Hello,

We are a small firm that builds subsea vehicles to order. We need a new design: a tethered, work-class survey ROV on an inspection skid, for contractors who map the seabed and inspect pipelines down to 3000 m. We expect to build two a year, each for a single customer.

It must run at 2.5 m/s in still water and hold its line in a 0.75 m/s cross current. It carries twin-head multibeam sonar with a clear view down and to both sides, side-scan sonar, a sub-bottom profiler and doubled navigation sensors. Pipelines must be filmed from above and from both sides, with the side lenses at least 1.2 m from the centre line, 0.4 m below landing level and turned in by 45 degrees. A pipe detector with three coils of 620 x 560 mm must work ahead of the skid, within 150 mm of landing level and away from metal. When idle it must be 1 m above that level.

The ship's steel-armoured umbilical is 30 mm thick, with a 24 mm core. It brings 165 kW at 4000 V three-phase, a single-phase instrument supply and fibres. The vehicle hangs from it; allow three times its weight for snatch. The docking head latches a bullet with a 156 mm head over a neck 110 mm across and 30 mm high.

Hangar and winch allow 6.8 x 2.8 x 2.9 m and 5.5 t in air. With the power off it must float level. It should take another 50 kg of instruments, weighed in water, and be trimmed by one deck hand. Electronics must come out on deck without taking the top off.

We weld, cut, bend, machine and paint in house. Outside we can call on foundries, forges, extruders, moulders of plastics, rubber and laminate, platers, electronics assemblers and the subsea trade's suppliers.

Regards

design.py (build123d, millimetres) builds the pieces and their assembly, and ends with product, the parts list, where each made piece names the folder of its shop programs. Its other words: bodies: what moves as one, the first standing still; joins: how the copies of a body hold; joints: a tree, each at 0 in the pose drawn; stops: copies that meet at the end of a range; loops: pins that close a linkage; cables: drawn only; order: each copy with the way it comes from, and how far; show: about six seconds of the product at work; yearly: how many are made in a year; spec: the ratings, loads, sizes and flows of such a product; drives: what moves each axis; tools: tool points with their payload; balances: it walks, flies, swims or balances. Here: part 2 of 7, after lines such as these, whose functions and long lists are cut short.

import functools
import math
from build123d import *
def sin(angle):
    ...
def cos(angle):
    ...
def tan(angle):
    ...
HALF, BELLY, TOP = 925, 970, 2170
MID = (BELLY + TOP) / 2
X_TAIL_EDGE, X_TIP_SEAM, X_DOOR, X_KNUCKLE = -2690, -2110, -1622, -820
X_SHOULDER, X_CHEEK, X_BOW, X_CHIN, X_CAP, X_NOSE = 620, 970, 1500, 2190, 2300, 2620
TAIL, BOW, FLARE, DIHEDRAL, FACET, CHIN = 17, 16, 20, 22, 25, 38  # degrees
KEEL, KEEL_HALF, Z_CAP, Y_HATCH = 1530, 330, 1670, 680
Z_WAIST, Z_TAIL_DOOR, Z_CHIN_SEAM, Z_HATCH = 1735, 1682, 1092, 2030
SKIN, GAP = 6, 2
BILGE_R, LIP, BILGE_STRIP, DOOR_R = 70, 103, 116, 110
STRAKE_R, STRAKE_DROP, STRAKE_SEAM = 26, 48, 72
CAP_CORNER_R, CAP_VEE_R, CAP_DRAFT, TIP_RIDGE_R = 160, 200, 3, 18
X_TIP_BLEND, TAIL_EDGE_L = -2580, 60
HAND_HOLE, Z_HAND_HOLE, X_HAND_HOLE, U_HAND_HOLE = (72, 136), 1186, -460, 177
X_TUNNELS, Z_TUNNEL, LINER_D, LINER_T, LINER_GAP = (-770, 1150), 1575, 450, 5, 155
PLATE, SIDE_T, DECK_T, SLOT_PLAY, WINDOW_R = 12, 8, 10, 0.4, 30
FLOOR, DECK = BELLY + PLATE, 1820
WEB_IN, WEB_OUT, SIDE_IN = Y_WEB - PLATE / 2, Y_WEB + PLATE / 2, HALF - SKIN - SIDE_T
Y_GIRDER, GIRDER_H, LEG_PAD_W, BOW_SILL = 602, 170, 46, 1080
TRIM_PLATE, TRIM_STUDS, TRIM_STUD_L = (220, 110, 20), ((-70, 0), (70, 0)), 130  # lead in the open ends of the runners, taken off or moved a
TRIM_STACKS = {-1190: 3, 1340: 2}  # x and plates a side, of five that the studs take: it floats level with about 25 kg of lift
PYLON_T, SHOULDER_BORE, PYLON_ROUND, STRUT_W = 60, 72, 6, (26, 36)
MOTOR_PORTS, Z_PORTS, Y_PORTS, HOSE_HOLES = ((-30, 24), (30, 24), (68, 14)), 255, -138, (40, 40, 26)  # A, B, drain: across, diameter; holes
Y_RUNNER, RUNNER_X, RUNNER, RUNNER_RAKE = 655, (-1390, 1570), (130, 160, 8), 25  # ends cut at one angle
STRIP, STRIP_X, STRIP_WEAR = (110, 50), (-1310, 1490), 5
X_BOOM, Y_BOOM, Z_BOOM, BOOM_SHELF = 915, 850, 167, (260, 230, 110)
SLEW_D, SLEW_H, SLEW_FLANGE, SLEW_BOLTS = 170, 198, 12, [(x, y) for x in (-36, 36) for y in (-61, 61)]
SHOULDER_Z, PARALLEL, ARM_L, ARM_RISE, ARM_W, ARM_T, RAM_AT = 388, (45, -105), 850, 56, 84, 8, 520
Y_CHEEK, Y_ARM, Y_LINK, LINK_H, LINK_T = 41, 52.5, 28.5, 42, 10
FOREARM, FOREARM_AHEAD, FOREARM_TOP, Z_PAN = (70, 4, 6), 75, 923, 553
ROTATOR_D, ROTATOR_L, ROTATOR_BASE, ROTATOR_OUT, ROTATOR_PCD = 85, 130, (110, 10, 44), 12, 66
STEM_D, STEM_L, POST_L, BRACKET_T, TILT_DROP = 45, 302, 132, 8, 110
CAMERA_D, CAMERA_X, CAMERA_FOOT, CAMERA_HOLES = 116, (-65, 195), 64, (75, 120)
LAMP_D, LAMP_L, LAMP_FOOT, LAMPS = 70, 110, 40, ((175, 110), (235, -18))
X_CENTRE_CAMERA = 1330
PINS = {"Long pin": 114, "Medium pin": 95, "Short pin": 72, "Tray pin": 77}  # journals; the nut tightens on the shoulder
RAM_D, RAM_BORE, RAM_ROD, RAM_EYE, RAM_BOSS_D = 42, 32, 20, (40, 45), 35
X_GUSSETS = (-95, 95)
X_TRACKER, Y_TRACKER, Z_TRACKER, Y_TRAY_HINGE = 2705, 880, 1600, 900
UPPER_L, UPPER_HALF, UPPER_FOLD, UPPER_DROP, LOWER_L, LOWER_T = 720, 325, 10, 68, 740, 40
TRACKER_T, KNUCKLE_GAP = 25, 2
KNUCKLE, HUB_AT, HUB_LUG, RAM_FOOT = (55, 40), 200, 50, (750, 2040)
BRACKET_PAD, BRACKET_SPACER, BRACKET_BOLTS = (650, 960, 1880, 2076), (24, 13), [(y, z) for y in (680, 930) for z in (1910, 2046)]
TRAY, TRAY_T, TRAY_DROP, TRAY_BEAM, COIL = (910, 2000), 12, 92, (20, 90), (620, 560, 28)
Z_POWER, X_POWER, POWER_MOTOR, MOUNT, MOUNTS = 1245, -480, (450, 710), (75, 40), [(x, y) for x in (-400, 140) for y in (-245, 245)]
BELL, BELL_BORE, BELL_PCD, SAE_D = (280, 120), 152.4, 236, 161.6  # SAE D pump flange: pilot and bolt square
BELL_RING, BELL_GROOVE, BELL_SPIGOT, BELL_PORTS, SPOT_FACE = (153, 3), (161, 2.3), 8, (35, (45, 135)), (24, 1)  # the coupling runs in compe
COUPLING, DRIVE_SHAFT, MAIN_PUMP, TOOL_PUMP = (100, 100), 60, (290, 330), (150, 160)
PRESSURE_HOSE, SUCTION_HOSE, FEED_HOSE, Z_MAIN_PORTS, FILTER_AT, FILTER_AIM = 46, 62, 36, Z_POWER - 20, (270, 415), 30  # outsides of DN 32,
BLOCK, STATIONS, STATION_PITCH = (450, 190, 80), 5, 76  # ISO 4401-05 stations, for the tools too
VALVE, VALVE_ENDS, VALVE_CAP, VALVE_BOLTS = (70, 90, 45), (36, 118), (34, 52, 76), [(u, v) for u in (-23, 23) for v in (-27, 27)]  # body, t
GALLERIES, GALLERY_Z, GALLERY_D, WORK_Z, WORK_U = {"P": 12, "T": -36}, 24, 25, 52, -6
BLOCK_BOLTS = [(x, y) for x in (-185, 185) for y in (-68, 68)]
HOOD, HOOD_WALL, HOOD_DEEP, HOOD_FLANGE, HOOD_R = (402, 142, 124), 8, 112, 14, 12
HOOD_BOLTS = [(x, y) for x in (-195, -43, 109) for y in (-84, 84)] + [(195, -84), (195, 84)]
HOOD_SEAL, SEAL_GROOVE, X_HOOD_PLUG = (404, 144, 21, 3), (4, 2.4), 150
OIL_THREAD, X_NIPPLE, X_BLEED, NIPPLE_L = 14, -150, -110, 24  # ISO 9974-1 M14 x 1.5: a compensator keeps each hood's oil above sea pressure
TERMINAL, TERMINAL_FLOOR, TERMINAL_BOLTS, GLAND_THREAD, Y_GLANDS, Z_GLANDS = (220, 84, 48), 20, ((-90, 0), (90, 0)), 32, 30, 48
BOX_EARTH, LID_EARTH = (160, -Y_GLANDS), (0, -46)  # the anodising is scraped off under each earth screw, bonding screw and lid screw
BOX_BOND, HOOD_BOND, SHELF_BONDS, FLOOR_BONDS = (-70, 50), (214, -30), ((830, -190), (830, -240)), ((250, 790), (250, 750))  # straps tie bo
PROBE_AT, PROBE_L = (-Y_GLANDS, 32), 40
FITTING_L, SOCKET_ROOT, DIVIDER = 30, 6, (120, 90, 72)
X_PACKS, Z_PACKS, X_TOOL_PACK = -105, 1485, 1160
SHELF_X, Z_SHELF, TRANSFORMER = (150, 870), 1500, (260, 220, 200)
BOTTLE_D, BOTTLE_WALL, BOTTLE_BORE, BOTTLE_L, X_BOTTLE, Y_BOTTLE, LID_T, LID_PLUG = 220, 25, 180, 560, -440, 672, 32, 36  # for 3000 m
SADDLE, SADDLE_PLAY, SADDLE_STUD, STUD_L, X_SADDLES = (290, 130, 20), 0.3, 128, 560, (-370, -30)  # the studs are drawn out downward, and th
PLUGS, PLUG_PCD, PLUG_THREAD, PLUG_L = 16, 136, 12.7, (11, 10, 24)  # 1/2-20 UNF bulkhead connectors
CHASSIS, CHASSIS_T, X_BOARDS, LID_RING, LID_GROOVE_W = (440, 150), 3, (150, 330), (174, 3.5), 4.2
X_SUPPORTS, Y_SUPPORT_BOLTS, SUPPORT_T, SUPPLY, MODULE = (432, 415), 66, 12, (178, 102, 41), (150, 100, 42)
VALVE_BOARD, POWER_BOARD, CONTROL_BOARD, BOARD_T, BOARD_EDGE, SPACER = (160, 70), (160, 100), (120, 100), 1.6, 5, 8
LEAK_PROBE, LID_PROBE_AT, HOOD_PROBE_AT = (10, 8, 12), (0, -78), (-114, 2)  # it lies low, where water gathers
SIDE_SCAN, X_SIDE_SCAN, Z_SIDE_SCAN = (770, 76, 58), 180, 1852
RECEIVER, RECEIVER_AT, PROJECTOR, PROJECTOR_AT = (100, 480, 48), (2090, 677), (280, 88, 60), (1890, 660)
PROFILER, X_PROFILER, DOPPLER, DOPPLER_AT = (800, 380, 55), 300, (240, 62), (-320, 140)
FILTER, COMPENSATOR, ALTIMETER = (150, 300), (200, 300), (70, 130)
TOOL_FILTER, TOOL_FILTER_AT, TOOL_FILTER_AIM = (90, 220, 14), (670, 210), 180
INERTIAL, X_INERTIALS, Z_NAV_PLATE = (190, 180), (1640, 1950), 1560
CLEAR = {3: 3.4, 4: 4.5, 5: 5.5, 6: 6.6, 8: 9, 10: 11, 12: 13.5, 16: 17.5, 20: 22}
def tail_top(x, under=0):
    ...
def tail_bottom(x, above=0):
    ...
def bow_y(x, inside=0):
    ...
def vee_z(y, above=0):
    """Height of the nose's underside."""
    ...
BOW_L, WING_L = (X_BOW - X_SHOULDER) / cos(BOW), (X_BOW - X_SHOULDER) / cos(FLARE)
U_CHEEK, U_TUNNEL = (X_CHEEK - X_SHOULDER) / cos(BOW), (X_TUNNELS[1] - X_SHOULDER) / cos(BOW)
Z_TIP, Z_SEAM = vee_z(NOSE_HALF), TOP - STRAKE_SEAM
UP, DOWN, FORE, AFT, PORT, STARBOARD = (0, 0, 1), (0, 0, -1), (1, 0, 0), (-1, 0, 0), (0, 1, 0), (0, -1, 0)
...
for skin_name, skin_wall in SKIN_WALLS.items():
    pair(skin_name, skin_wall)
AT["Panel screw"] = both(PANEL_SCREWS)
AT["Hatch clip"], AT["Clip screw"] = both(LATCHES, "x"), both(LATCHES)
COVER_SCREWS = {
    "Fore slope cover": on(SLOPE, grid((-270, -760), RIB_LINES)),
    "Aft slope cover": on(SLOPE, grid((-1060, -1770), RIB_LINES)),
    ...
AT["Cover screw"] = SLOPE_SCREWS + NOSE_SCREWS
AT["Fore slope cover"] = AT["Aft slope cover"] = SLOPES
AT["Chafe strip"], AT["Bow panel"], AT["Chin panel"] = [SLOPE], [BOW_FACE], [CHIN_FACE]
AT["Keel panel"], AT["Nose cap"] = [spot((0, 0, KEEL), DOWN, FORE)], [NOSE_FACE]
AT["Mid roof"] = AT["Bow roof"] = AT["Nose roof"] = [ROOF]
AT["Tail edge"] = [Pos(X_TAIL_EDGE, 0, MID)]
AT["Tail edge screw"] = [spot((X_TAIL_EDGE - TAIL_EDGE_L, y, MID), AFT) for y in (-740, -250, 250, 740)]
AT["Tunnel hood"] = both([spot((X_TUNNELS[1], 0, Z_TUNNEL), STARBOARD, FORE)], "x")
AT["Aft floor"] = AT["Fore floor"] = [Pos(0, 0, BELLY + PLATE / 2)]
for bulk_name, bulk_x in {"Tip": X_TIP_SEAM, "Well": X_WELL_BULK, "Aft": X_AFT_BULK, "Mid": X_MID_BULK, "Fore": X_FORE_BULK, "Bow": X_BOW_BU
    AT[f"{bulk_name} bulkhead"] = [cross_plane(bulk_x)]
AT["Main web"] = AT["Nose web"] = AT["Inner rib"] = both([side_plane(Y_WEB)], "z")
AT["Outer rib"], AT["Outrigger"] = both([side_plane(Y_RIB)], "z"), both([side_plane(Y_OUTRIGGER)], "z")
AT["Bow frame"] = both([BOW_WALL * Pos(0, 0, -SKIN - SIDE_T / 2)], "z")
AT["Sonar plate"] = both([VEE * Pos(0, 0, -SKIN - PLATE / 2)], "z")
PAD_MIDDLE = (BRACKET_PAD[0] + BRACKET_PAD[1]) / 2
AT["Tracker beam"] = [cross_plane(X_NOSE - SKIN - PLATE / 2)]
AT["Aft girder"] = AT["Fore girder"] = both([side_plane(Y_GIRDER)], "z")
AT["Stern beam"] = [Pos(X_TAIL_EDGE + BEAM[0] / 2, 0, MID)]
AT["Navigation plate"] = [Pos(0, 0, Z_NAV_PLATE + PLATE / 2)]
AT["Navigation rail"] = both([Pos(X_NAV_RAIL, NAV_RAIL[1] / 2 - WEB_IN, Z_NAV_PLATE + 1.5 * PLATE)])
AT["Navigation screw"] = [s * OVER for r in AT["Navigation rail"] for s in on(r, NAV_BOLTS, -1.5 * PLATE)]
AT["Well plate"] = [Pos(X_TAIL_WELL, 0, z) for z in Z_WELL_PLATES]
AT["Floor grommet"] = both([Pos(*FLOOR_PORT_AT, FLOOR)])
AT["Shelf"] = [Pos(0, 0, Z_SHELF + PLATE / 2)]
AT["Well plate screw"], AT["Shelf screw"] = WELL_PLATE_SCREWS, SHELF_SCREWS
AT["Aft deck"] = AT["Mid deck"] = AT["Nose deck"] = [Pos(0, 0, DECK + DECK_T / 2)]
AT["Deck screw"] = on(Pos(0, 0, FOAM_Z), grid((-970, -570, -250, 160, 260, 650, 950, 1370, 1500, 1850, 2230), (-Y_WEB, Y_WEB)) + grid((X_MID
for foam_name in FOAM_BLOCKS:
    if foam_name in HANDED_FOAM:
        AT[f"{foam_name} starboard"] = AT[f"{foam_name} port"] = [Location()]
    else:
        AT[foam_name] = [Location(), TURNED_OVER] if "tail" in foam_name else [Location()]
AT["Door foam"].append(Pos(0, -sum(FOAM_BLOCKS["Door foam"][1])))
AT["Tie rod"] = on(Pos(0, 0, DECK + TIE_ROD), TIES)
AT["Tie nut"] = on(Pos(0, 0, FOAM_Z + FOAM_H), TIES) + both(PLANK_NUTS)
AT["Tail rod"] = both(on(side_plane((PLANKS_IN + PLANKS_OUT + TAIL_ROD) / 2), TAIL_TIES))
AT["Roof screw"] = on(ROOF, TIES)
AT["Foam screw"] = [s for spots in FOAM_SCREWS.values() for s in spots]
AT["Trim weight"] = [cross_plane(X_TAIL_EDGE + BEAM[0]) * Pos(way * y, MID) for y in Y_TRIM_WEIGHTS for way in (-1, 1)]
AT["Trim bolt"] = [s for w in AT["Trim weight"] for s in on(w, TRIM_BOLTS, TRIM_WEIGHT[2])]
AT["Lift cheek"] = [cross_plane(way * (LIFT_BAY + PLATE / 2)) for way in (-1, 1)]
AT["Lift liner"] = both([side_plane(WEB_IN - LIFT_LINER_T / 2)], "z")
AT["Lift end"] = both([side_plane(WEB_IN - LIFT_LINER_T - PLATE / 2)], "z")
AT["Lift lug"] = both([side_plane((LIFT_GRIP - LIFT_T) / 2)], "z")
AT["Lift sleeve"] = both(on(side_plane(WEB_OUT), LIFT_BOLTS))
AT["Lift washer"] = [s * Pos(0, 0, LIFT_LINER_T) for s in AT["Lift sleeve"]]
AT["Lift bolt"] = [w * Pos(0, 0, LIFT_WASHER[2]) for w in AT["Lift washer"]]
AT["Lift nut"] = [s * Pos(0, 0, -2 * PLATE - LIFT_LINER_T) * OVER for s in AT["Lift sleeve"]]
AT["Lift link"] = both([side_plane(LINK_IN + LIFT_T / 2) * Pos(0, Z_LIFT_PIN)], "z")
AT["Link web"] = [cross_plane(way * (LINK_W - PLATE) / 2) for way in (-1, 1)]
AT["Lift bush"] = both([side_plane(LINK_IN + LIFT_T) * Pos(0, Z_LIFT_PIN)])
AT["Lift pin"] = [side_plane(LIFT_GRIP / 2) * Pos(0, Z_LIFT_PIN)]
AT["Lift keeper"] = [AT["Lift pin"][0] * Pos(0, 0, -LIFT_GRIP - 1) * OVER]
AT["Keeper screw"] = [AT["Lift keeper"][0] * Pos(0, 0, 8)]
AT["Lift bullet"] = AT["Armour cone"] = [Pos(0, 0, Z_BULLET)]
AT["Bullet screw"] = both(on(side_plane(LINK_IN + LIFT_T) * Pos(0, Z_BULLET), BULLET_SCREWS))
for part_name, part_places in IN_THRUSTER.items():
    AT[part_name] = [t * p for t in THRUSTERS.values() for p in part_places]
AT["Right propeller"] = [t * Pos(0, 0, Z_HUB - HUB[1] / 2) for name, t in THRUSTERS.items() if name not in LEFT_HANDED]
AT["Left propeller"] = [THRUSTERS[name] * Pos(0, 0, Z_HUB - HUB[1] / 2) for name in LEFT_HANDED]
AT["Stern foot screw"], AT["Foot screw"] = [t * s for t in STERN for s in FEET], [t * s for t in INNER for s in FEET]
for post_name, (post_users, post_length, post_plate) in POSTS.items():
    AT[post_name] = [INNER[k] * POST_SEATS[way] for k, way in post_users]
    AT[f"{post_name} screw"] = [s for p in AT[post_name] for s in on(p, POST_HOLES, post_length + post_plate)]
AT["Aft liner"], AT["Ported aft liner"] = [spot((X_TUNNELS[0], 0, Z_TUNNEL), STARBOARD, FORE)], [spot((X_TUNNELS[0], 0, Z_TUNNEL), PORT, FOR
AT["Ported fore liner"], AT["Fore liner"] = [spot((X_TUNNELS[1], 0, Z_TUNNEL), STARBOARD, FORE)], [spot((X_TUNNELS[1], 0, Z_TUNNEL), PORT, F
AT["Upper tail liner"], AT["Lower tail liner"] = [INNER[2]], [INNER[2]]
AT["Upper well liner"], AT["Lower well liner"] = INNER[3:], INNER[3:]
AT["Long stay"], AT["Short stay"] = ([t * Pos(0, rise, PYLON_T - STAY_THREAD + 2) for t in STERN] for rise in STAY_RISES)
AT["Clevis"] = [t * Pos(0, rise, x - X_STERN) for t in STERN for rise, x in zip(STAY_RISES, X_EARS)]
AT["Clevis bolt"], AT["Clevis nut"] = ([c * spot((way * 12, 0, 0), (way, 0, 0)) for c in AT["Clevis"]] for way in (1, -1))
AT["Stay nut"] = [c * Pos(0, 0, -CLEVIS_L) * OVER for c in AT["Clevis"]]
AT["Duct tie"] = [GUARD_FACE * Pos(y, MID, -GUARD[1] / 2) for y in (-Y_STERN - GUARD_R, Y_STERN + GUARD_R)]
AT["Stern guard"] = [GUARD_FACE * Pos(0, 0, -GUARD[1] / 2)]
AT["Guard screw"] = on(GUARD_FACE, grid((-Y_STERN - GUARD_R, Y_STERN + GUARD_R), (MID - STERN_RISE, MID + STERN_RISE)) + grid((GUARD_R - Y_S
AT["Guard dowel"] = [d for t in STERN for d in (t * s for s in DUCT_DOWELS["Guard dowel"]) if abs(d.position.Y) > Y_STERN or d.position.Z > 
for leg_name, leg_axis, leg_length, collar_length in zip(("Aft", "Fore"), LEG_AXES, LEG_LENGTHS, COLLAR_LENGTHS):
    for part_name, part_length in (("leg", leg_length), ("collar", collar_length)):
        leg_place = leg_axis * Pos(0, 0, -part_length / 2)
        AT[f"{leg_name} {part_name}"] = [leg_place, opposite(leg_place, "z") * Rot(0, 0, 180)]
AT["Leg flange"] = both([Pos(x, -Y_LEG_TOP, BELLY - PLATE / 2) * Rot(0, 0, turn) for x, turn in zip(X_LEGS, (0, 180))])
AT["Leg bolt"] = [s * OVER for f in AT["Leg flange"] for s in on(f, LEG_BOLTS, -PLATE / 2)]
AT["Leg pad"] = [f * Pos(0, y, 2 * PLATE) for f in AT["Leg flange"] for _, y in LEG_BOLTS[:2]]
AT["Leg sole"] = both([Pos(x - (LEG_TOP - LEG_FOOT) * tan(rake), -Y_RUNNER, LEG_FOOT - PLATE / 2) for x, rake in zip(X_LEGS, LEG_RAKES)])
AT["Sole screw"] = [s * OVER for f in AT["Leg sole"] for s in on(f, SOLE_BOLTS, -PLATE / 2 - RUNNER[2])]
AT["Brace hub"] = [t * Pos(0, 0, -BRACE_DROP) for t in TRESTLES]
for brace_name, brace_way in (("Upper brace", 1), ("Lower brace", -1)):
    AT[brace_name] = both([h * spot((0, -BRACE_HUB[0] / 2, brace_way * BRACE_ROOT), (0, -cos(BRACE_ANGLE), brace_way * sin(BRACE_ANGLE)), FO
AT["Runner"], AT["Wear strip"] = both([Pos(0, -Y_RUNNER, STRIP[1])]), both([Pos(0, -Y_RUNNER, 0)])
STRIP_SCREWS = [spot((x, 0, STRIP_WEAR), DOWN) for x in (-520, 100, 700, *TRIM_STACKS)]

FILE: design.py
AT["Strip screw"] = [p * s for p in AT["Wear strip"] for s in STRIP_SCREWS]
AT["Boom shelf"] = both([Pos(X_BOOM, -Y_RUNNER - RUNNER[0] / 2, Z_BOOM)], "x")
AT["Shelf gusset"] = [shelf * spot((x, -PLATE, -PLATE), AFT, STARBOARD) for shelf in AT["Boom shelf"] for x in X_GUSSETS]
AT["Runner rib"] = on(cross_plane(X_BOOM + X_GUSSETS[0]), grid((-Y_RUNNER, Y_RUNNER), (STRIP[1] + RUNNER[2],)))
TRIM_SEATS = [(runner * Pos(x, 0, RUNNER[2]), plates) for runner in AT["Runner"] for x, plates in TRIM_STACKS.items()]
AT["Trim plate"] = [seat * Pos(0, 0, k * TRIM_PLATE[2]) for seat, plates in TRIM_SEATS for k in range(plates)]
AT["Trim stud"] = [s for seat, _ in TRIM_SEATS for s in on(seat, TRIM_STUDS, TRIM_STUD_L - RUNNER[2])]
AT["Trim nut"] = [s for seat, plates in TRIM_SEATS for s in on(seat, TRIM_STUDS, plates * TRIM_PLATE[2])]

# Camera booms: a parallelogram keeps the forearm plumb
BOOMS = [Pos(X_BOOM, y, Z_BOOM) for y in (-Y_BOOM, Y_BOOM)]
ARM_WAY, TURRET_Z = Vector(cos(ARM_RISE), 0, sin(ARM_RISE)), SLEW_H + SLEW_FLANGE
SHOULDER = Vector(0, 0, SHOULDER_Z)
HEEL, ELBOW, RAM_EYE_AT = SHOULDER + Vector(PARALLEL[0], 0, PARALLEL[1]), SHOULDER + ARM_WAY * ARM_L, SHOULDER + ARM_WAY * RAM_AT
WRIST, X_FOREARM = HEEL + ARM_WAY * ARM_L, ELBOW.X + FOREARM_AHEAD
ROTATOR_BOLTS, OUTPUT_BOLTS = corners(2 * ROTATOR_BASE[2], 2 * ROTATOR_BASE[2]), ring(ROTATOR_PCD, 4, 45)
STEM_TOP = Pos(X_FOREARM, 0, Z_PAN - ROTATOR_L)


def across_boom(point, y, way=FORE):
    """A place at y on a pivot of the boom, z pointing away from its middle."""
    return spot(point + Vector(0, y, 0), (0, math.copysign(1, y), 0), way)


def flat_in_boom(point, y, way=FORE):
    return spot(point + Vector(0, y, 0), STARBOARD, way)


BOOM_PINS = {"Long pin": (SHOULDER, ELBOW, RAM_EYE_AT), "Medium pin": (HEEL, WRIST)}
IN_BOOM = {
    **dict.fromkeys(("Slew housing", "Slew shaft"), [Location()]),
    "Slew bolt": [s * OVER for s in on(Pos(0, 0, -PLATE), SLEW_BOLTS)],
    "Turret base": [Pos(0, 0, TURRET_Z + PLATE / 2)],
    "Turret screw": on(Pos(0, 0, TURRET_Z + PLATE), SLEW_BOLTS),
    "Turret cheek": [flat_in_boom(Vector(), y) for y in (-Y_CHEEK, Y_CHEEK)],
    "Arm plate": [flat_in_boom(SHOULDER, y, ARM_WAY) for y in (-Y_ARM, Y_ARM)],
    "Arm web": [flat_in_boom(SHOULDER, 0, ARM_WAY) * Pos(ARM_L / 2, ARM_W / 2 - ARM_T / 2 - 2) * Rot(-90, 0, 0)],
    "Ram boss": [across_boom(RAM_EYE_AT, way * (RAM_EYE[1] / 2 + 1)) for way in (-1, 1)],
    "Parallel link": [flat_in_boom(HEEL, y, ARM_WAY) for y in (-Y_LINK, Y_LINK)],
    "Link spacer": [flat_in_boom(WRIST, 0)],
    "Boom bush": [across_boom(p, way * (Y_ARM - ARM_T / 2)) for p in (SHOULDER, ELBOW) for way in (-1, 1)] + [across_boom(p, way * (Y_LINK + LINK_T / 2)) * OVER for p in (HEEL, WRIST) for way in (-1, 1)],
    "Elbow cheek": [flat_in_boom(ELBOW, y) for y in (-Y_CHEEK, Y_CHEEK)],
    "Forearm": [Pos(X_FOREARM, 0, Z_PAN + BRACKET_T)],
    "Forearm foot": [Pos(X_FOREARM, 0, Z_PAN + BRACKET_T / 2)],
    "Stem": [STEM_TOP * Pos(0, 0, -BRACKET_T)],
    "Lamp plate": [STEM_TOP * flat_in_boom(Vector(), 0)],
}
for part_name, part_places in IN_BOOM.items():
    AT[part_name] = [b * p for b in BOOMS for p in part_places]

# Camera heads: starboard, port, centre. HEADS lie on the bracket's top, TILTS on the camera's axis.
STEMS = [*(b * STEM_TOP for b in BOOMS), Pos(X_CENTRE_CAMERA, 0, BELLY)]
HEADS = [s * Pos(0, 0, -BRACKET_T - length) for s, length in zip(STEMS, (STEM_L, STEM_L, POST_L))]
HEAD_SIDES = (-1, 1, -1)
TILTS = [h * spot((0, 0, -TILT_DROP), (0, way, 0), FORE) for h, way in zip(HEADS, HEAD_SIDES)]
BRACKET_OUT = CAMERA_FOOT + BRACKET_T + ROTATOR_L
AT["Camera post"] = [STEMS[2] * Pos(0, 0, -BRACKET_T)]
AT["Stem flange"] = [s * Pos(0, 0, -BRACKET_T / 2) for s in STEMS]
AT["Stem screw"] = [p * OVER for s in STEMS for p in on(s, OUTPUT_BOLTS, -BRACKET_T)]
AT["Camera bracket"] = [h * Rot(0, 0, 90 * way) for h, way in zip(HEADS, HEAD_SIDES)]
AT["Rotator housing"] = AT["Rotator output"] = [b * Pos(X_FOREARM, 0, Z_PAN) * OVER for b in BOOMS] + [t * Pos(0, 0, BRACKET_OUT) * OVER for t in TILTS]
AT["Rotator screw"] = [s for r in AT["Rotator housing"] for s in on(r, ROTATOR_BOLTS, ROTATOR_BASE[1])]
AT["Camera plate"] = [t * Pos(0, 0, CAMERA_FOOT + BRACKET_T / 2) for t in TILTS]
AT["Camera plate screw"] = [s * OVER for t in TILTS for s in on(t, OUTPUT_BOLTS, CAMERA_FOOT)]
AT["Camera"] = TILTS
AT["Camera screw"] = [s for t in TILTS for s in on(t, grid(CAMERA_HOLES, (0,)), CAMERA_FOOT + BRACKET_T)]
BELLY_LAMPS = [spot((X_CENTRE_CAMERA, y, BELLY), DOWN, FORE) for y in (-380, 380)]
AT["Lamp"] = [s * spot((x, way * BRACKET_T / 2, z), (0, way, 0), FORE) for s, way in zip(STEMS, HEAD_SIDES[:2]) for x, z in LAMPS] + BELLY_LAMPS
AT["Lamp screw"] = [lamp * Pos(0, 0, -(PLATE if lamp in BELLY_LAMPS else BRACKET_T)) * OVER for lamp in AT["Lamp"]]

# Pipe tracker, starboard side: frames have x along the hinges and y from hinge to hinge
UPPER_WAY = Vector(0, cos(UPPER_FOLD), -sin(UPPER_FOLD))
HINGE = Vector(X_TRACKER, -Y_TRACKER, Z_TRACKER)
KNEE = HINGE + UPPER_WAY * UPPER_L
TRAY_HINGE = Vector(X_TRACKER, -Y_TRAY_HINGE, KNEE.Z - math.sqrt(LOWER_L**2 - (Y_TRAY_HINGE + KNEE.Y) ** 2))
KNEE_SHUT = UPPER_WAY.get_angle(KNEE - TRAY_HINGE)  # between the folded frames
KNEE_OPEN = UPPER_FOLD + UPPER_DROP + math.degrees(math.acos((Y_TRAY_HINGE - Y_TRACKER + UPPER_L * cos(UPPER_FOLD + UPPER_DROP)) / LOWER_L)) - KNEE_SHUT  # from there, with the tray lowered and level
UPPER = spot(HINGE, Vector(FORE).cross(UPPER_WAY), FORE)
LOWER = spot(KNEE, Vector(FORE).cross(TRAY_HINGE - KNEE), FORE)
HANGER = spot(HINGE, STARBOARD, FORE)
RAM_TOP, RAM_LUG = Vector(X_TRACKER, -RAM_FOOT[0], RAM_FOOT[1]), (UPPER * Pos(0, HUB_AT, HUB_LUG)).position
X_KNUCKLE_OUT, X_KNUCKLE_IN = UPPER_HALF - KNUCKLE[0] / 2, UPPER_HALF - 1.5 * KNUCKLE[0] - KNUCKLE_GAP
LOWER_HALF, LUG_X = UPPER_HALF + KNUCKLE_GAP + KNUCKLE[0], RAM_EYE[1] / 2 + 1 + PLATE / 2
X_BEAM, Z_TRAY = LOWER_HALF + 1 + TRAY_BEAM[0] / 2, TRAY_HINGE.Z - TRAY_DROP
AT["Tracker bracket"], AT["Upper frame"], AT["Lower frame"] = both([HANGER], "z"), both([UPPER], "z"), both([LOWER], "z")
AT["Bracket back"] = [cross_plane(X_NOSE + PLATE / 2) * Pos(y, 0) for y in (-PAD_MIDDLE, PAD_MIDDLE)]
AT["Bracket bolt"] = both(on(cross_plane(X_NOSE + PLATE), [(-y, z) for y, z in BRACKET_BOLTS]))
AT["Bracket spacer"] = [b * Pos(0, 0, -PLATE - SKIN) for b in AT["Bracket bolt"]]  # the bolts clamp past the nose cap
TRACKER_HOSE_HOLES, COIL_CABLE_HOLE = grid((-580, 580), (1975, 1940)), (-580, 1905)
AT["Nose grommet"] = [s * OVER for s in on(cross_plane(X_NOSE - SKIN - PLATE), [*TRACKER_HOSE_HOLES, COIL_CABLE_HOLE])]
AT["Ram lug"] = both([spot(RAM_TOP + Vector(x, 0, 0), FORE, DOWN) for x in (-LUG_X, LUG_X)], "z")
AT["Hub lug"] = both([UPPER * spot((x, HUB_AT, HUB_LUG), FORE, PORT) for x in (-LUG_X, LUG_X)], "z")
AT["Bracket knuckle"] = both([HANGER * spot((way * X_KNUCKLE_IN, 0, 0), (way, 0, 0), PORT) for way in (-1, 1)])
AT["Frame knuckle"] = both([UPPER * spot((way * X_KNUCKLE_OUT, y, 0), (way, 0, 0), PORT) for y in (0, UPPER_L) for way in (-1, 1)])
AT["Tracker bush"] = [k * turn * Pos(0, 0, -KNUCKLE[0] / 2) for k in AT["Frame knuckle"] for turn in (Location(), OVER)]
AT["Tray beam"] = [cross_plane(X_TRACKER + x) * Pos(0, Z_TRAY) for x in (-X_BEAM, X_BEAM)]
AT["Tray"] = [Pos(X_TRACKER, 0, Z_TRAY - TRAY_T / 2)]
AT["Tray screw"] = [spot((X_TRACKER + x, y, Z_TRAY - TRAY_T), DOWN) for x, y in grid((-X_BEAM, X_BEAM), (-830, -280, 280, 830))]
AT["Tracker coil"] = [Pos(X_TRACKER, y, Z_TRAY) for y in (-COIL[1] - 60, 0, COIL[1] + 60)]
COIL_BOLTS = grid((-COIL[0] / 2 + 30, COIL[0] / 2 - 30), (0,))
AT["Coil screw"] = [s for c in AT["Tracker coil"] for s in on(c, COIL_BOLTS, COIL[2])]

# Cylinders, starboard and port: foot, eye, and the way of their pins
RAMS = {
    "Boom": [((b * Pos(HEEL)).position, (b * Pos(RAM_EYE_AT)).position, PORT) for b in BOOMS],
    "Tracker": [(Vector(RAM_TOP.X, way * RAM_TOP.Y, RAM_TOP.Z), Vector(RAM_LUG.X, way * RAM_LUG.Y, RAM_LUG.Z), (way, 0, 0)) for way in (1, -1)],
}
for ram_kind, rams in RAMS.items():
    AT[f"{ram_kind} barrel"], AT[f"{ram_kind} rod"] = [spot(a, b - a, pin) for a, b, pin in rams], [spot(b, b - a, pin) for a, b, pin in rams]

# Pins: the booms' first, then the tracker's
PIN_PLAY = 1.4  # between a knuckle and a head, over the bush's flange
TRACKER_PINS = {
    "Short pin": [spot(p + Vector(PINS["Short pin"] / 2, 0, 0), FORE) for p in (RAM_TOP, RAM_LUG)],
    "Long pin": [spot(p + Vector(way * x, 0, 0), (way * head, 0, 0)) for p, x, head in ((HINGE, UPPER_HALF + PIN_PLAY, 1), (KNEE, UPPER_HALF - KNUCKLE[0] - PIN_PLAY, -1)) for way in (-1, 1)],
    "Tray pin": [spot(TRAY_HINGE + Vector(way * (LOWER_HALF - KNUCKLE[0] - 0.5), 0, 0), (-way, 0, 0)) for way in (-1, 1)],
}
for pin_name, pin_grip in PINS.items():
    AT[pin_name] = [b * across_boom(p, way * pin_grip / 2) for b, way in zip(BOOMS, (-1, 1)) for p in BOOM_PINS.get(pin_name, ())] + both(TRACKER_PINS.get(pin_name, []))
    AT[f"{pin_name} nut"] = [p * Pos(0, 0, -pin_grip) * OVER for p in AT[pin_name]]
HINGE_PIN = len(BOOMS) * len(BOOM_PINS["Long pin"])  # the tracker's first

# Power unit
POWER = spot((X_POWER + POWER_MOTOR[1], 0, Z_POWER), FORE, PORT)
AT["Electric motor"] = AT["Electric motor shaft"] = AT["Bell housing"] = [POWER]
AT["Coupling"] = [POWER * Pos(0, 0, (BELL[1] - COUPLING[1]) / 2)]
AT["Bell O-ring"] = [POWER * Pos(0, 0, z) for z in (BELL_GROOVE[1] / 2, BELL[1] - BELL_GROOVE[1] / 2)]
BELL_SEATS = [Rot(0, 0, angle) * spot((BELL[0] / 2 - SPOT_FACE[1], 0, BELL_PORTS[0]), FORE) for angle in BELL_PORTS[1]]
COUPLING_SCREW = spot((0, 0, COUPLING[1] / 4), AFT)  # opposite the key, on the motor's shaft
AT["Coupling screw"] = [AT["Coupling"][0] * COUPLING_SCREW * Pos(0, 0, DRIVE_SHAFT / 2 + 16)]
AT["Pump set"] = AT["Pump shaft"] = [POWER * Pos(0, 0, BELL[1])]
AT["Bell screw"], AT["Pump bolt"] = on(POWER, ring(BELL_PCD, 4), BELL[1] - 40), on(POWER, corners(SAE_D, SAE_D), BELL[1] + 22)
AT["Rubber mount"] = on(SOLE_PLANE, MOUNTS)
AT["Motor bolt"] = on(SOLE_PLANE, MOUNTS, MOUNT[1] + 22)

# Valve packs: starboard thrusters, port thrusters, tools; then the termination box, which shares their hood
PACKS = [spot((X_PACKS, -WEB_OUT, Z_PACKS), STARBOARD, FORE), spot((X_PACKS, WEB_OUT, Z_PACKS), PORT, FORE), Pos(X_TOOL_PACK, 0, FLOOR) * Rot(0, 0, 180)]
TERMINATION = Pos(SHELF_X[0] + 120 + BLOCK[0] / 2, -170, Z_SHELF + PLATE)
STATION_XS = [(k - (STATIONS - 1) / 2) * STATION_PITCH for k in range(STATIONS)]
WORK_PORTS = [spot((x + WORK_U, way * BLOCK[1] / 2, WORK_Z), (0, way, 0)) for x in STATION_XS for way in (-1, 1)]
FEED_PORTS, BLIND_PORTS = ([spot((way * BLOCK[0] / 2, y, GALLERY_Z), (way, 0, 0)) for y in GALLERIES.values()] for way in (1, -1))
GLANDS = [spot((way * BLOCK[0] / 2, y, Z_GLANDS), (way, 0, 0)) for way, y in ((-1, -Y_GLANDS), (-1, Y_GLANDS), (1, Y_GLANDS))]
HOODS = [p * Pos(0, 0, BLOCK[2]) for p in (*PACKS, TERMINATION)]
PROBE_PORT, BOX_BOND_SEAT = (spot((BLOCK[0] / 2, *at), FORE) for at in (PROBE_AT, BOX_BOND))
AT["Water probe"] = [TERMINATION * PROBE_PORT]
AT["Manifold"], AT["Termination box"], AT["Hood"] = PACKS, [TERMINATION], HOODS
AT["Block screw"] = [s * OVER for p in (*PACKS, TERMINATION) for s in on(p, BLOCK_BOLTS, -PLATE)]
VALVES = [p * Pos(x, 0, BLOCK[2]) for p in PACKS for x in STATION_XS]
AT["Proportional valve"], AT["Tool valve"] = VALVES[:-STATIONS], VALVES[-STATIONS:]
AT["Valve screw"] = [s for v in VALVES for s in on(v, VALVE_BOLTS, VALVE[2])]
AT["Hose adaptor"] = [p * s for k, p in enumerate(PACKS) for s in (WORK_PORTS[:-2] if k == 1 else WORK_PORTS)]
AT["Port plug"] = [PACKS[1] * s for s in WORK_PORTS[-2:]]  # the port pack has a spare station
AT["Feed adaptor"], AT["Gallery plug"] = ([p * s for p in PACKS for s in ports] for ports in (FEED_PORTS, BLIND_PORTS))
AT["Hood seal"] = [h * Pos(0, 0, SEAL_GROOVE[1] / 2) for h in HOODS]
AT["Hose nipple"], AT["Bleed plug"] = ([h * Pos(x, 0, HOOD[2]) for h in HOODS] + [POWER * seat] for x, seat in zip((X_NIPPLE, X_BLEED), BELL_SEATS[::-1]))
AT["Hood screw"] = [s for h in HOODS for s in on(h, HOOD_BOLTS, HOOD_FLANGE)]
AT["Valve board"] = [h * Pos(0, 0, HOOD_DEEP - SPACER) * OVER for h in HOODS[:3]]
AT["Cable gland"] = [TERMINATION * s for s in GLANDS]
AT["Terminal block"] = [TERMINATION * Pos(0, 0, TERMINAL_FLOOR)]
AT["Terminal screw"] = on(AT["Terminal block"][0], TERMINAL_BOLTS, 10)
AT["Transformer"] = [Pos(SHELF_X[0] + 345, 110, Z_SHELF + PLATE)]
TRANSFORMER_BOLTS = corners(TRANSFORMER[0] + 40, TRANSFORMER[1] - 60)
AT["Transformer screw"] = on(AT["Transformer"][0], TRANSFORMER_BOLTS, 12)
AT["Pressure filter"] = [Pos(FILTER_AT[0], -FILTER_AT[1], FLOOR) * Rot(0, 0, -FILTER_AIM)]
AT["Return filter"] = [opposite(AT["Pressure filter"][0], "x")]
AT["Tool filter"] = [Pos(*TOOL_FILTER_AT, FLOOR) * Rot(0, 0, TOOL_FILTER_AIM)]
FILTER_BOLTS, TOOL_FILTER_BOLTS = grid((-93, 93), (0,)), grid((0,), (-62, 62))
AT["Filter screw"] = [s for f in AT["Pressure filter"] + AT["Return filter"] for s in on(f, FILTER_BOLTS, 12)] + on(AT["Tool filter"][0], TOOL_FILTER_BOLTS, TOOL_FILTER[2])
AT["Flow divider"] = [Pos(1800, 0, Z_NAV_PLATE + PLATE) * Rot(0, 0, 90)]
DIVIDER_BOLTS = grid((-45, 45), (0,))
AT["Divider screw"] = on(AT["Flow divider"][0], DIVIDER_BOLTS, 60)

# Pressure bottles to port (control below, survey above), reservoirs to starboard (main below, tools above)
Z_VESSELS = (FLOOR + SADDLE[1], FLOOR + 3 * SADDLE[1])
BOTTLES = [spot((X_BOTTLE, Y_BOTTLE, z), FORE, PORT) for z in Z_VESSELS]
AT["Bottle"], AT["Reservoir"] = BOTTLES, [opposite(b, "x") for b in BOTTLES]
AT["Saddle"] = [spot((x, y, z), FORE, (0, way, 0)) for y in (Y_BOTTLE, -Y_BOTTLE) for z in Z_VESSELS for way in (1, -1) for x in X_SADDLES]
SADDLE_STUDS = [(x, y + way * SADDLE_STUD) for y in (Y_BOTTLE, -Y_BOTTLE) for x in X_SADDLES for way in (-1, 1)]
Z_STRAPS = Z_VESSELS[1] + SADDLE[1] + PLATE / 2
AT["Saddle strap"] = [Pos(x, y, Z_STRAPS) for y in (Y_BOTTLE, -Y_BOTTLE) for x in X_SADDLES]
AT["Saddle stud"], AT["Saddle nut"] = on(Pos(0, 0, Z_STRAPS + PLATE / 2), SADDLE_STUDS), [s * OVER for s in on(Pos(0, 0, BELLY), SADDLE_STUDS)]
AT["Connector lid"], AT["Blank lid"] = [b * Pos(0, 0, BOTTLE_L) for b in BOTTLES], [b * OVER for b in BOTTLES]
LIDS, LID_BOLTS, LID_GROOVES = AT["Connector lid"] + AT["Blank lid"], ring((BOTTLE_D + BOTTLE_BORE) / 2, 4, 45), (-11, -24)
AT["Lid screw"] = [s for lid in LIDS for s in on(lid, LID_BOLTS, LID_T)]
AT["Lid O-ring"] = [lid * Pos(0, 0, z) for lid in LIDS for z in LID_GROOVES]
PLUG_SPOTS = ring(PLUG_PCD, PLUGS, 180 / PLUGS)
CONNECTORS = [s for lid in AT["Connector lid"] for s in on(lid, PLUG_SPOTS, LID_T)] + [h * Pos(X_HOOD_PLUG, 0, HOOD[2]) for h in HOODS]
MAINS_PLUG, DATA_PLUG, LINK_PLUG, BUS_PLUGS, BOOM_PLUGS, COIL_PLUG = 9, 10, 3, (4, 3), (8, 13), 8
FIBRE_PLUGS = (DATA_PLUG, len(CONNECTORS) - 1)  # on the control bottle and on the termination box
CONNECTOR_KINDS = {"Fibre connector": FIBRE_PLUGS, "Bulkhead connector": [n for n in range(len(CONNECTORS)) if n not in FIBRE_PLUGS]}
for connector_name, connector_numbers in CONNECTOR_KINDS.items():
    AT[connector_name] = [CONNECTORS[n] for n in connector_numbers]
AT["Earth screw"] = [lid * Pos(*LID_EARTH, -LID_PLUG) * OVER for lid in AT["Connector lid"]] + [TERMINATION * Pos(*BOX_EARTH, TERMINAL_FLOOR)]
BONDS = {  # each strap's two screws
    "hood bond": (HOODS[3] * Pos(*HOOD_BOND, HOOD_FLANGE), Pos(*SHELF_BONDS[0], Z_SHELF + PLATE)),
    "box bond": (TERMINATION * BOX_BOND_SEAT, Pos(*SHELF_BONDS[1], Z_SHELF + PLATE)),
    **{f"bottle {k + 1} bond": (lid * Pos(0, 0, LID_T), Pos(*at, FLOOR)) for k, (lid, at) in enumerate(zip(AT["Connector lid"], FLOOR_BONDS))},
}
AT["Bonding screw"] = [s for ends in BONDS.values() for s in ends]
AT["Chassis"] = [lid * spot((0, CHASSIS_T / 2, -LID_PLUG), PORT, DOWN) for lid in AT["Connector lid"]]
SUPPORTS = [spot((x, 0, -CHASSIS_T / 2), FORE, (0, way, 0)) for x, way in zip(X_SUPPORTS, (1, -1))]
SUPPORT_BOLTS = [spot((x, -CHASSIS_T / 2, 0), STARBOARD) for x in (-Y_SUPPORT_BOLTS, Y_SUPPORT_BOLTS)]
AT["Chassis support"] = [c * s for c in AT["Chassis"] for s in SUPPORTS]
AT["Support screw"] = [s * b for s in AT["Chassis support"] for b in SUPPORT_BOLTS]
CHASSIS_BOLTS = [spot((CHASSIS_T, y, -24), FORE) for y in (-25, 25)]
AT["Chassis screw"] = [c * s for c in AT["Chassis"] for s in CHASSIS_BOLTS]
AT["Power board"], AT["Control board"] = ([c * Pos(x, 0, SPACER) for c in AT["Chassis"]] for x in X_BOARDS)
AT["Power supply"] = [c * Pos(X_BOARDS[0], 0, -CHASSIS_T) * OVER for c in AT["Chassis"]]
AT["Fibre multiplexer"], AT["Ethernet switch"] = ([c * Pos(X_BOARDS[1], 0, -CHASSIS_T) * OVER] for c in AT["Chassis"])
MODULE_BOLTS = grid((-45, 45), (0,))
AT["Module screw"] = [s for c in AT["Chassis"] for x in X_BOARDS for s in on(c * Pos(x, 0), MODULE_BOLTS)]
BOARDS = {"Valve board": VALVE_BOARD, "Power board": POWER_BOARD, "Control board": CONTROL_BOARD}
AT["Board screw"] = [s for name, size in BOARDS.items() for b in AT[name] for s in on(b, board_holes(size), BOARD_T)]
AT["Board spacer"] = [s * Pos(0, 0, -BOARD_T - SPACER) for s in AT["Board screw"]]
AT["Leak probe"] = [lid * Pos(*LID_PROBE_AT, -LID_PLUG) * OVER for lid in AT["Connector lid"]]
AT["Leak probe"] += [h * Pos(HOOD_PROBE_AT[0], way * ((HOOD[1] - LEAK_PROBE[1]) / 2 - HOOD_WALL), HOOD_PROBE_AT[1]) for h, way in zip(HOODS, (-1, 1, -1))]

# Sensors: each stands on z = 0 of its place, and is held by screws through its own holes
SENSORS = {
    "Side-scan array": (both([FLANK * Pos(X_SIDE_SCAN, Z_SIDE_SCAN)]), grid((-345, 345), (0,)), 8, 20),
    "Multibeam receiver": (both([VEE * Pos(*RECEIVER_AT, -SKIN)], "x"), grid((0,), (-222, 222)), 8, 14),
    "Multibeam projector": (both([VEE * Pos(*PROJECTOR_AT, -SKIN)], "x"), grid((-122, 122), (0,)), 8, 14),
    "Sub-bottom profiler": ([UNDER * Pos(X_PROFILER, 0)], corners(*PROFILER[:2], 25), 8, 14),
    "Doppler log": ([UNDER * Pos(DOPPLER_AT[0], y) for y in (-DOPPLER_AT[1], DOPPLER_AT[1])], ring(DOPPLER[0] - 30, 3), 8, 14),
    "Inertial unit": ([Pos(x, 0, Z_NAV_PLATE + PLATE) for x in X_INERTIALS], grid((0,), (-112, 112)), 8, 14),
    "Skid compensator": ([UNDER * Pos(830, -130)], grid((0,), (-122, 122)), 8, 14),
    "Altimeter": ([UNDER * Pos(-440, 750)], grid((-48, 48), (0,)), 8, 14),
    "Depth sensor": ([SOLE_PLANE * Pos(1330, 500)], grid((-48, 48), (0,)), 8, 14),
}
for sensor_name, (sensor_places, *_) in SENSORS.items():
    AT[sensor_name] = sensor_places
SENSOR_SCREWS = {name: [s for p in places for s in on(p, holes, seat)] for name, (places, holes, _, seat) in SENSORS.items()}
AT["Array screw"] = SENSOR_SCREWS["Side-scan array"]
AT["Sensor screw"] = [s for name, spots in SENSOR_SCREWS.items() if name != "Side-scan array" for s in spots]
# These sit on a cover, with two screws from behind it
FITTINGS = {
    "Transponder": ROOF * Pos(2130, -880),
    "Beacon": ROOF * Pos(1680, -490),
    "Antenna": ROOF * Pos(1360, -520),
    "Stern camera": SLOPES[1] * Pos(down_slope(-2600), 0),
    "Obstacle sonar": CHIN_FACE * Pos(0, 92),
}
FITTING_BOLTS, ROOF_FITTINGS = grid((-26, 26), (0,)), list(FITTINGS)[:3]
for fitting_name, fitting_place in FITTINGS.items():
    AT[fitting_name] = [fitting_place]
WIDE_WASHER = (18, 6.4, 1.6)
AT["Fitting washer"] = [s * OVER for p in FITTINGS.values() for s in on(p, FITTING_BOLTS, -SKIN)]
AT["Fitting screw"] = [w * Pos(0, 0, WIDE_WASHER[2]) for w in AT["Fitting washer"]]
AT["Anode"] = both([s * OVER for s in on(side_plane(Y_GIRDER - PLATE / 2), ((-890, 1100), (-650, 1100), (1030, 1040), (1270, 1040)))])
ANODE, ANODE_BOLTS = (220, 60, 32), grid((-70, 70), (0,))
AT["Anode screw"] = [s for a in AT["Anode"] for s in on(a, ANODE_BOLTS, 14)]


# Sockets and hose tails of the bought units: where on the unit, which way, for which diameter. Spare ones are blanked
SOCKETS = {
    "Thruster motor": [((x, Y_PORTS, Z_PORTS - PYLON_T), STARBOARD, d) for x, d in MOTOR_PORTS],
    "Electric motor": [((0, POWER_MOTOR[0] / 2 - 4, z), PORT, d) for z, d in ((-430, 24), (-560, 10))],
    "Pump set": [
        *(((way * MAIN_PUMP[0] / 2, Z_MAIN_PORTS - Z_POWER, 112), (way, 0, -1), d) for way, d in ((-1, PRESSURE_HOSE), (1, SUCTION_HOSE))),
        *(((x, MAIN_PUMP[0] / 2, 170), PORT, 20) for x in (-30, 30)), *(((way * TOOL_PUMP[0] / 2, 0, 420), (way, 0, 0), 20) for way in (-1, 1)),
        *(((x, -MAIN_PUMP[0] / 2, 290), STARBOARD, 8) for x in (-20, 20)),
    ],
    **{
        name: [((0, FILTER[0] / 2 - 8, Z_MAIN_PORTS - FLOOR), PORT, d), *(((0, y, FILTER[1] + 8), (0, sin(lean), cos(lean)), FEED_HOSE) for y, lean in ((-30, 31), (50, 50)))]
        for name, d in (("Pressure filter", PRESSURE_HOSE), ("Return filter", SUCTION_HOSE))
    },

    "Reservoir": [*(((BOTTLE_D / 2 + 6, 0, 120 + 30 * k), FORE, 14) for k in range(9)), *(((x, y, BOTTLE_L + LID_T), UP, d) for x, y, d in ((0, -50, 20), (0, 50, 20), (50, 0, 8), (-50, 0, 8)))],
    "Flow divider": [((x, y, DIVIDER[2]), UP, 10) for y in (-25, 25) for x in (0, -22, 22)],
    "Transformer": [((TRANSFORMER[0] / 2, -40, 150), FORE, 20), *(((-TRANSFORMER[0] / 2, y, 110), AFT, 14) for y in (10, 60)), ((TRANSFORMER[0] / 2, 50, 70), FORE, 10)],
    **dict.fromkeys(("Proportional valve", "Tool valve"), [((0, -VALVE_CAP[1] / 2, VALVE_CAP[2] - 8), STARBOARD, 2.5)]),
    "Power supply": [((-SUPPLY[0] / 2, y, 26), AFT, d) for y, d in ((-25, 6), (25, 7), (0, 3))],
    "Fibre multiplexer": [((x, way * MODULE[1] / 2, 20), (0, way, 0), 4) for x, way in ((-40, -1), (-40, 1), (-62, 1), (0, -1))],  # fibre, host bus, Ethernet, 24 V
    "Ethernet switch": [((x, way * MODULE[1] / 2, 20), (0, way, 0), 4) for x, way in ((-40, -1), (-40, 1), (0, -1))],  # Ethernet, host bus, 24 V
    "Slew housing": [((8 - SLEW_D / 2, 0, z), AFT, 10) for z in (70, 115)],
    **dict.fromkeys(("Boom barrel", "Tracker barrel"), [((0, -RAM_D / 2, z), STARBOARD, 10) for z in (75, 105)]),
    "Rotator housing": [((-ROTATOR_D / 2, 0, z), AFT, d) for z, d in ((32, 12), (58, 8), (82, 8))],
    "Camera": [((0, 0, 5 - CAMERA_D / 2), DOWN, 8)],
    "Lamp": [((-LAMP_L / 2, y, LAMP_FOOT), AFT, 8) for y in (-12, 12)],
    "Tracker coil": [((-COIL[0] / 2, y, COIL[2] / 2), AFT, 10) for y in (-100, 100)],
    "Multibeam receiver": [((0, -150, 0), DOWN, 10)],
    "Multibeam projector": [((0, -8, 2), (0, -1, -1), 10)],
    "Sub-bottom profiler": [((150, 140, 0), DOWN, 12)],
    "Skid compensator": [((x, y, 0), DOWN, d) for x, y, d in ((-30, -30, 10), (-30, 30, 10), (-70, 0, 10), (15, -30, 8), (15, 30, 8))],
    "Tool filter": [((way * (TOOL_FILTER[0] / 2 - 2), 0, TOOL_FILTER[1] - 22), (way, 0, 0), 20) for way in (-1, 1)],
    "Inertial unit": [((0, 0, INERTIAL[1]), UP, 10)],
    "Depth sensor": [((0, 0, ALTIMETER[1]), UP, 8)],
    "Stern camera": [((0, -4, 1), (0, 1, -1), 8)],
    **dict.fromkeys(("Side-scan array", "Doppler log"), [((0, 0, 0), DOWN, 10)]),
    **dict.fromkeys(("Altimeter", "Obstacle sonar", *ROOF_FITTINGS), [((0, 0, 0), DOWN, 8)]),
}


def socket_length(d):
    return min(14, 1.5 * d)

# ---------------------------------------------------------------- skin
def skin_seats(name):
    countersink(within(SKIN_WALLS[name], SKIN_SCREWS[name]), 8, SKIN)


def stencil(sketch):
    return extrude(sketch, amount=400, both=True, mode=Mode.PRIVATE)


def fitting_holes(place, *names):
    for name in names:
        drill(within(place, on(FITTINGS[name], FITTING_BOLTS)), CLEAR[6], SKIN)
        drill(within(place, [FITTINGS[name]]), 32, SKIN)


def tail_tip_body(inside, ridge_r=TIP_RIDGE_R):
    """The tail's corner: under the facet, above the bilge, rounded where the two meet. It runs on past its trim lines."""
    apex = X_KNUCKLE - (TOP - MID) / tan(TAIL)
    reach, deep = 900, LIP + 40
    with BuildPart() as body:
        with BuildSketch(Plane((apex, MID, 0), x_dir=(-sin(TAIL), cos(TAIL), 0), z_dir=(cos(TAIL), sin(TAIL), 0))):
            crest = -STRAKE_DROP - inside * tan(45 - FACET / 2)
            outline((-reach, -inside), (crest, -inside, STRAKE_R - inside), (crest + (deep - inside) * tan(FACET), -deep), (-reach, -deep))
        extrude(amount=reach, both=True)
        with BuildSketch(Plane((apex, MID, 0), x_dir=(sin(TAIL), cos(TAIL), 0), z_dir=(cos(TAIL), -sin(TAIL), 0))):
            outline((reach, -inside), (inside, -inside, BILGE_R - inside), (inside - (deep - inside) * tan(CAP_DRAFT), -deep), (reach, -deep))
        extrude(amount=reach, both=True, mode=Mode.INTERSECT)
        split(bisect_by=Plane((X_TIP_SEAM + 40, 0, -deep), z_dir=(-cos(10), 0, -sin(10))))
    point, rest = (body.part.split(Plane((X_TIP_BLEND, 0, 0), z_dir=AFT), keep) for keep in (Keep.TOP, Keep.BOTTOM))
    ridge = [e for e in point.edges() if e.bounding_box().size.X > 10 and all(abs((e @ t).Y - MID) < 12 for t in (0, 1))]
    return point.fillet(ridge_r - inside, ridge) + rest


def make_tail_tip(port=False):
    with BuildPart() as part:
        add(tail_tip_body(0))
        add(tail_tip_body(SKIN), mode=CUT)
        split(bisect_by=Plane((0, 0, -LIP)))
        split(bisect_by=Plane((X_TIP_SEAM - GAP, 0, 0), z_dir=AFT))
        skin_seats("Tail tip")
    return handed(part.part, port)


def make_tail_panel(port=False):
    aft, fore, door = X_TIP_SEAM + GAP, X_KNUCKLE - GAP, X_DOOR - GAP
    with BuildPart() as part:
        with BuildSketch():
            outline(
                (aft, tail_bottom(aft, BILGE_STRIP + GAP)), (door, tail_bottom(door, BILGE_STRIP + GAP)), (door, Z_TAIL_DOOR + GAP, DOOR_R + 2 * GAP),
                (fore, Z_TAIL_DOOR + GAP), (fore, tail_top(fore, STRAKE_SEAM + GAP)), (aft, tail_top(aft, STRAKE_SEAM + GAP)),
            )
            discs([(X_TUNNELS[0], Z_TUNNEL)], LINER_D + 2)
        extrude(amount=-SKIN)
        skin_seats("Tail panel")
    return handed(part.part, port)


def make_bilge_strip(port=False):  # wider than the bilge's round, for its screws
    with BuildPart() as part:
        sheet(bilge(X_KNUCKLE, -TAIL, BILGE_STRIP - GAP), SKIN, ends=[((X_TIP_SEAM + GAP, 0, 0), FORE), ((X_DOOR - GAP, 0, 0), AFT)])
        skin_seats("Bilge strip")
    return handed(part.part, port)


def make_tail_door(port=False):
    with BuildSketch() as face:
        outline((X_DOOR + GAP, 0), (X_KNUCKLE - GAP, 0), (X_KNUCKLE - GAP, Z_TAIL_DOOR - GAP), (X_DOOR + GAP, Z_TAIL_DOOR - GAP, DOOR_R))
        discs([(X_TUNNELS[0], Z_TUNNEL)], LINER_D + 2)
    with BuildPart() as part:
        sheet(bilge(X_KNUCKLE, -TAIL), SKIN, stencil(face.sketch))
        skin_seats("Tail door")
    return handed(part.part, port)


def make_mid_panel(port=False):  # parted from the tail panel at the knuckle, for the laser's table
    aft, fore, low = X_KNUCKLE + GAP, X_SHOULDER - GAP, Z_WAIST + GAP
    with BuildPart() as part:
        with BuildSketch():
            outline((aft, low), (fore - 45, low), (fore, low + 45), (fore, Z_SEAM - GAP), (aft, Z_SEAM - GAP))
            discs([(X_TUNNELS[0], Z_TUNNEL)], LINER_D + 2)
            discs([(X_SIDE_SCAN, Z_SIDE_SCAN)], 30)
        extrude(amount=-SKIN)
        skin_seats("Mid panel")
        drill(within(FLANK, AT["Array screw"][:2]), CLEAR[8], 30)
    return handed(part.part, port)


def make_mid_door(port=False):
    aft, fore, high = X_KNUCKLE + GAP, X_SHOULDER - GAP, Z_WAIST - GAP
    with BuildSketch() as face:
        outline((aft, 0), (fore, 0), (fore, high + 43), (fore - 43, high), (aft, high))
        discs([(X_TUNNELS[0], Z_TUNNEL)], LINER_D + 2)
        with Locations((X_HAND_HOLE, Z_HAND_HOLE)):
            RectangleRounded(*HAND_HOLE, 12, mode=CUT)
    with BuildPart() as part:
        sheet(bilge(0), SKIN, stencil(face.sketch), [((fore, 0, 0), (-cos(BOW / 2), 0, sin(BOW / 2)))])
        skin_seats("Mid door")
    return handed(part.part, port)


def bow_eaves(u, above=4):
    """Where the bow's wall meets the nose's underside."""
    return u, vee_z(HALF - u * sin(BOW) - SKIN, above)


def tunnel_mouth(play, mode=CUT):
    with Locations((U_TUNNEL, Z_TUNNEL)):
        Ellipse(LINER_D / 2 / cos(BOW) + play, LINER_D / 2 + 1, mode=mode)


def make_bow_door(port=False):  # parted from the mid door at their crease
    with BuildSketch() as face:
        outline((-50, 0), (U_CHEEK - GAP, 0), bow_eaves(U_CHEEK - GAP), bow_eaves(150), (GAP, DECK - 4), (-50, DECK - 4))
        tunnel_mouth(3)
        with Locations((U_HAND_HOLE, Z_HAND_HOLE)):
            RectangleRounded(*HAND_HOLE, 12, mode=CUT)
    with BuildPart() as part:
        sheet(bilge(0), SKIN, stencil(face.sketch), [((GAP, 0, 0), (cos(BOW / 2), 0, sin(BOW / 2)))])
        skin_seats("Bow door")
    return handed(part.part, port)


def make_cheek(port=False):
    with BuildSketch() as face:
        patch(U_CHEEK + GAP, BOW_L + 100, Z_CHIN_SEAM + GAP, DECK)
        patch(U_CHEEK, U_TUNNEL, Z_TUNNEL, DECK, mode=CUT)
        tunnel_mouth(3)
    eaves = Plane(within(BOW_WALL, [VEE * Pos(0, 0, -2)])[0])
    with BuildPart() as part:
        sheet(fold((BOW_L, 0, 0), AFT, (sin(BOW), 0, -cos(BOW)), (BOW_L, LIP / cos(BOW)), BILGE_R), SKIN, stencil(face.sketch), [(eaves.origin, eaves.z_dir)])
        skin_seats("Cheek")
    return handed(part.part, port)


def chin_corner_body(inside):
    """The bow's lower corner. It runs on past its trim lines."""
    deep = LIP + 40
    front = BOW_L - inside * tan(45 - BOW / 2)
    with BuildPart() as body:
        with BuildSketch(Plane.XZ.offset(-BELLY + 20)):
            outline((U_CHEEK - 40, -inside), (front, -inside), (front + (deep - inside) * tan(BOW), -deep), (U_CHEEK - 65, -deep))
        extrude(amount=-200)
        split(bisect_by=Plane((0, BELLY + inside, -LIP), z_dir=(0, cos(CAP_DRAFT), -sin(CAP_DRAFT))))
        split(bisect_by=Plane((0, Z_CHIN_SEAM + 30, 0), z_dir=(0, -cos(10), -sin(10))))
        fillet([e for e in body.edges() if e.center().Z > 1 - deep and e.center().Y < Z_CHIN_SEAM and e.center().X > U_CHEEK], BILGE_R - inside)
    return body.part


def make_chin_corner(port=False):
    with BuildPart() as part:
        add(chin_corner_body(0))
        add(chin_corner_body(SKIN), mode=CUT)
        split(bisect_by=Plane((0, 0, -LIP)))
        split(bisect_by=Plane((U_CHEEK + GAP, 0, 0), z_dir=FORE))
        split(bisect_by=Plane((0, Z_CHIN_SEAM - GAP, 0), z_dir=STARBOARD))
        skin_seats("Chin corner")
    return handed(part.part, port)


def make_bow_panel():
    half = bow_y(X_BOW, LIP + 2 * GAP)
    with BuildSketch() as face:
        outline(*symmetric((half + 100, 0), (half + 100, vee_z(half + 100, 2)), (KEEL_HALF, KEEL + 2)))
    with BuildPart() as part:
        sheet(bilge(0), SKIN, stencil(face.sketch), [((way * half, 0, 0), (-way * cos(BOW), 0, -sin(BOW))) for way in (-1, 1)])
        countersink(within(BOW_FACE, COVER_SCREWS["Bow panel"]), 6, SKIN)
    return part.part


def tunnel_scallop(place, radius):
    return within(place, [spot((X_TUNNELS[1], 0, Z_TUNNEL), STARBOARD)])[0] * Solid.make_cylinder(radius, 1500)


def make_wing_skin(port=False):
    root, tip = Vector(0, vee_z(HALF), 0), Vector(WING_L, Z_TIP, 0)
    along, under = (tip - root).normalized(), Plane(within(WING_WALL, [VEE])[0]).z_dir
    bow = Plane(within(WING_WALL, [BOW_WALL * Pos(0, 0, SKIN)])[0])
    front = Plane(within(WING_WALL, [cross_plane(X_BOW - 2 * GAP)])[0])
    with BuildPart() as part:
        room = Solid.make_box(2000, Z_SEAM - GAP, 2000, Plane((-500, 0, -1000))) - tunnel_scallop(WING_WALL, LINER_D / 2)
        faces = fold(root, Vector(UP).cross(along), along.cross(under) * math.copysign(1, -along.cross(under).Z), (500, 800), BILGE_R)
        sheet(faces, SKIN, room, [(bow.origin, bow.z_dir), (front.origin, -front.z_dir)])
        skin_seats("Wing skin")
    return handed(part.part, port)


def make_tunnel_hood():
    """Carries the fore tunnel's roof on to the wing's underside."""
    place, inner = AT["Tunnel hood"][0], LINER_D / 2 + 0.2
    under = Plane(within(place, [VEE * Pos(0, 0, -SKIN - 1)])[0])
    roof = Face.extrude(Edge.make_circle(inner + 4, start_angle=20, end_angle=160), (0, 0, 1200))
    with BuildPart() as part:
        sheet([roof if roof.normal_at().Y > 0 else -roof], 4, ends=[(under.origin, -under.z_dir), ((0, 0, 700), UP)])
    return part.part


def make_nose_band(port=False):
    with BuildPart() as part:
        with BuildSketch():
            patch(X_BOW + GAP, X_CAP - GAP, Z_HATCH + GAP, Z_SEAM - GAP)
        extrude(amount=-SKIN)
        skin_seats("Nose band")
    return handed(part.part, port)
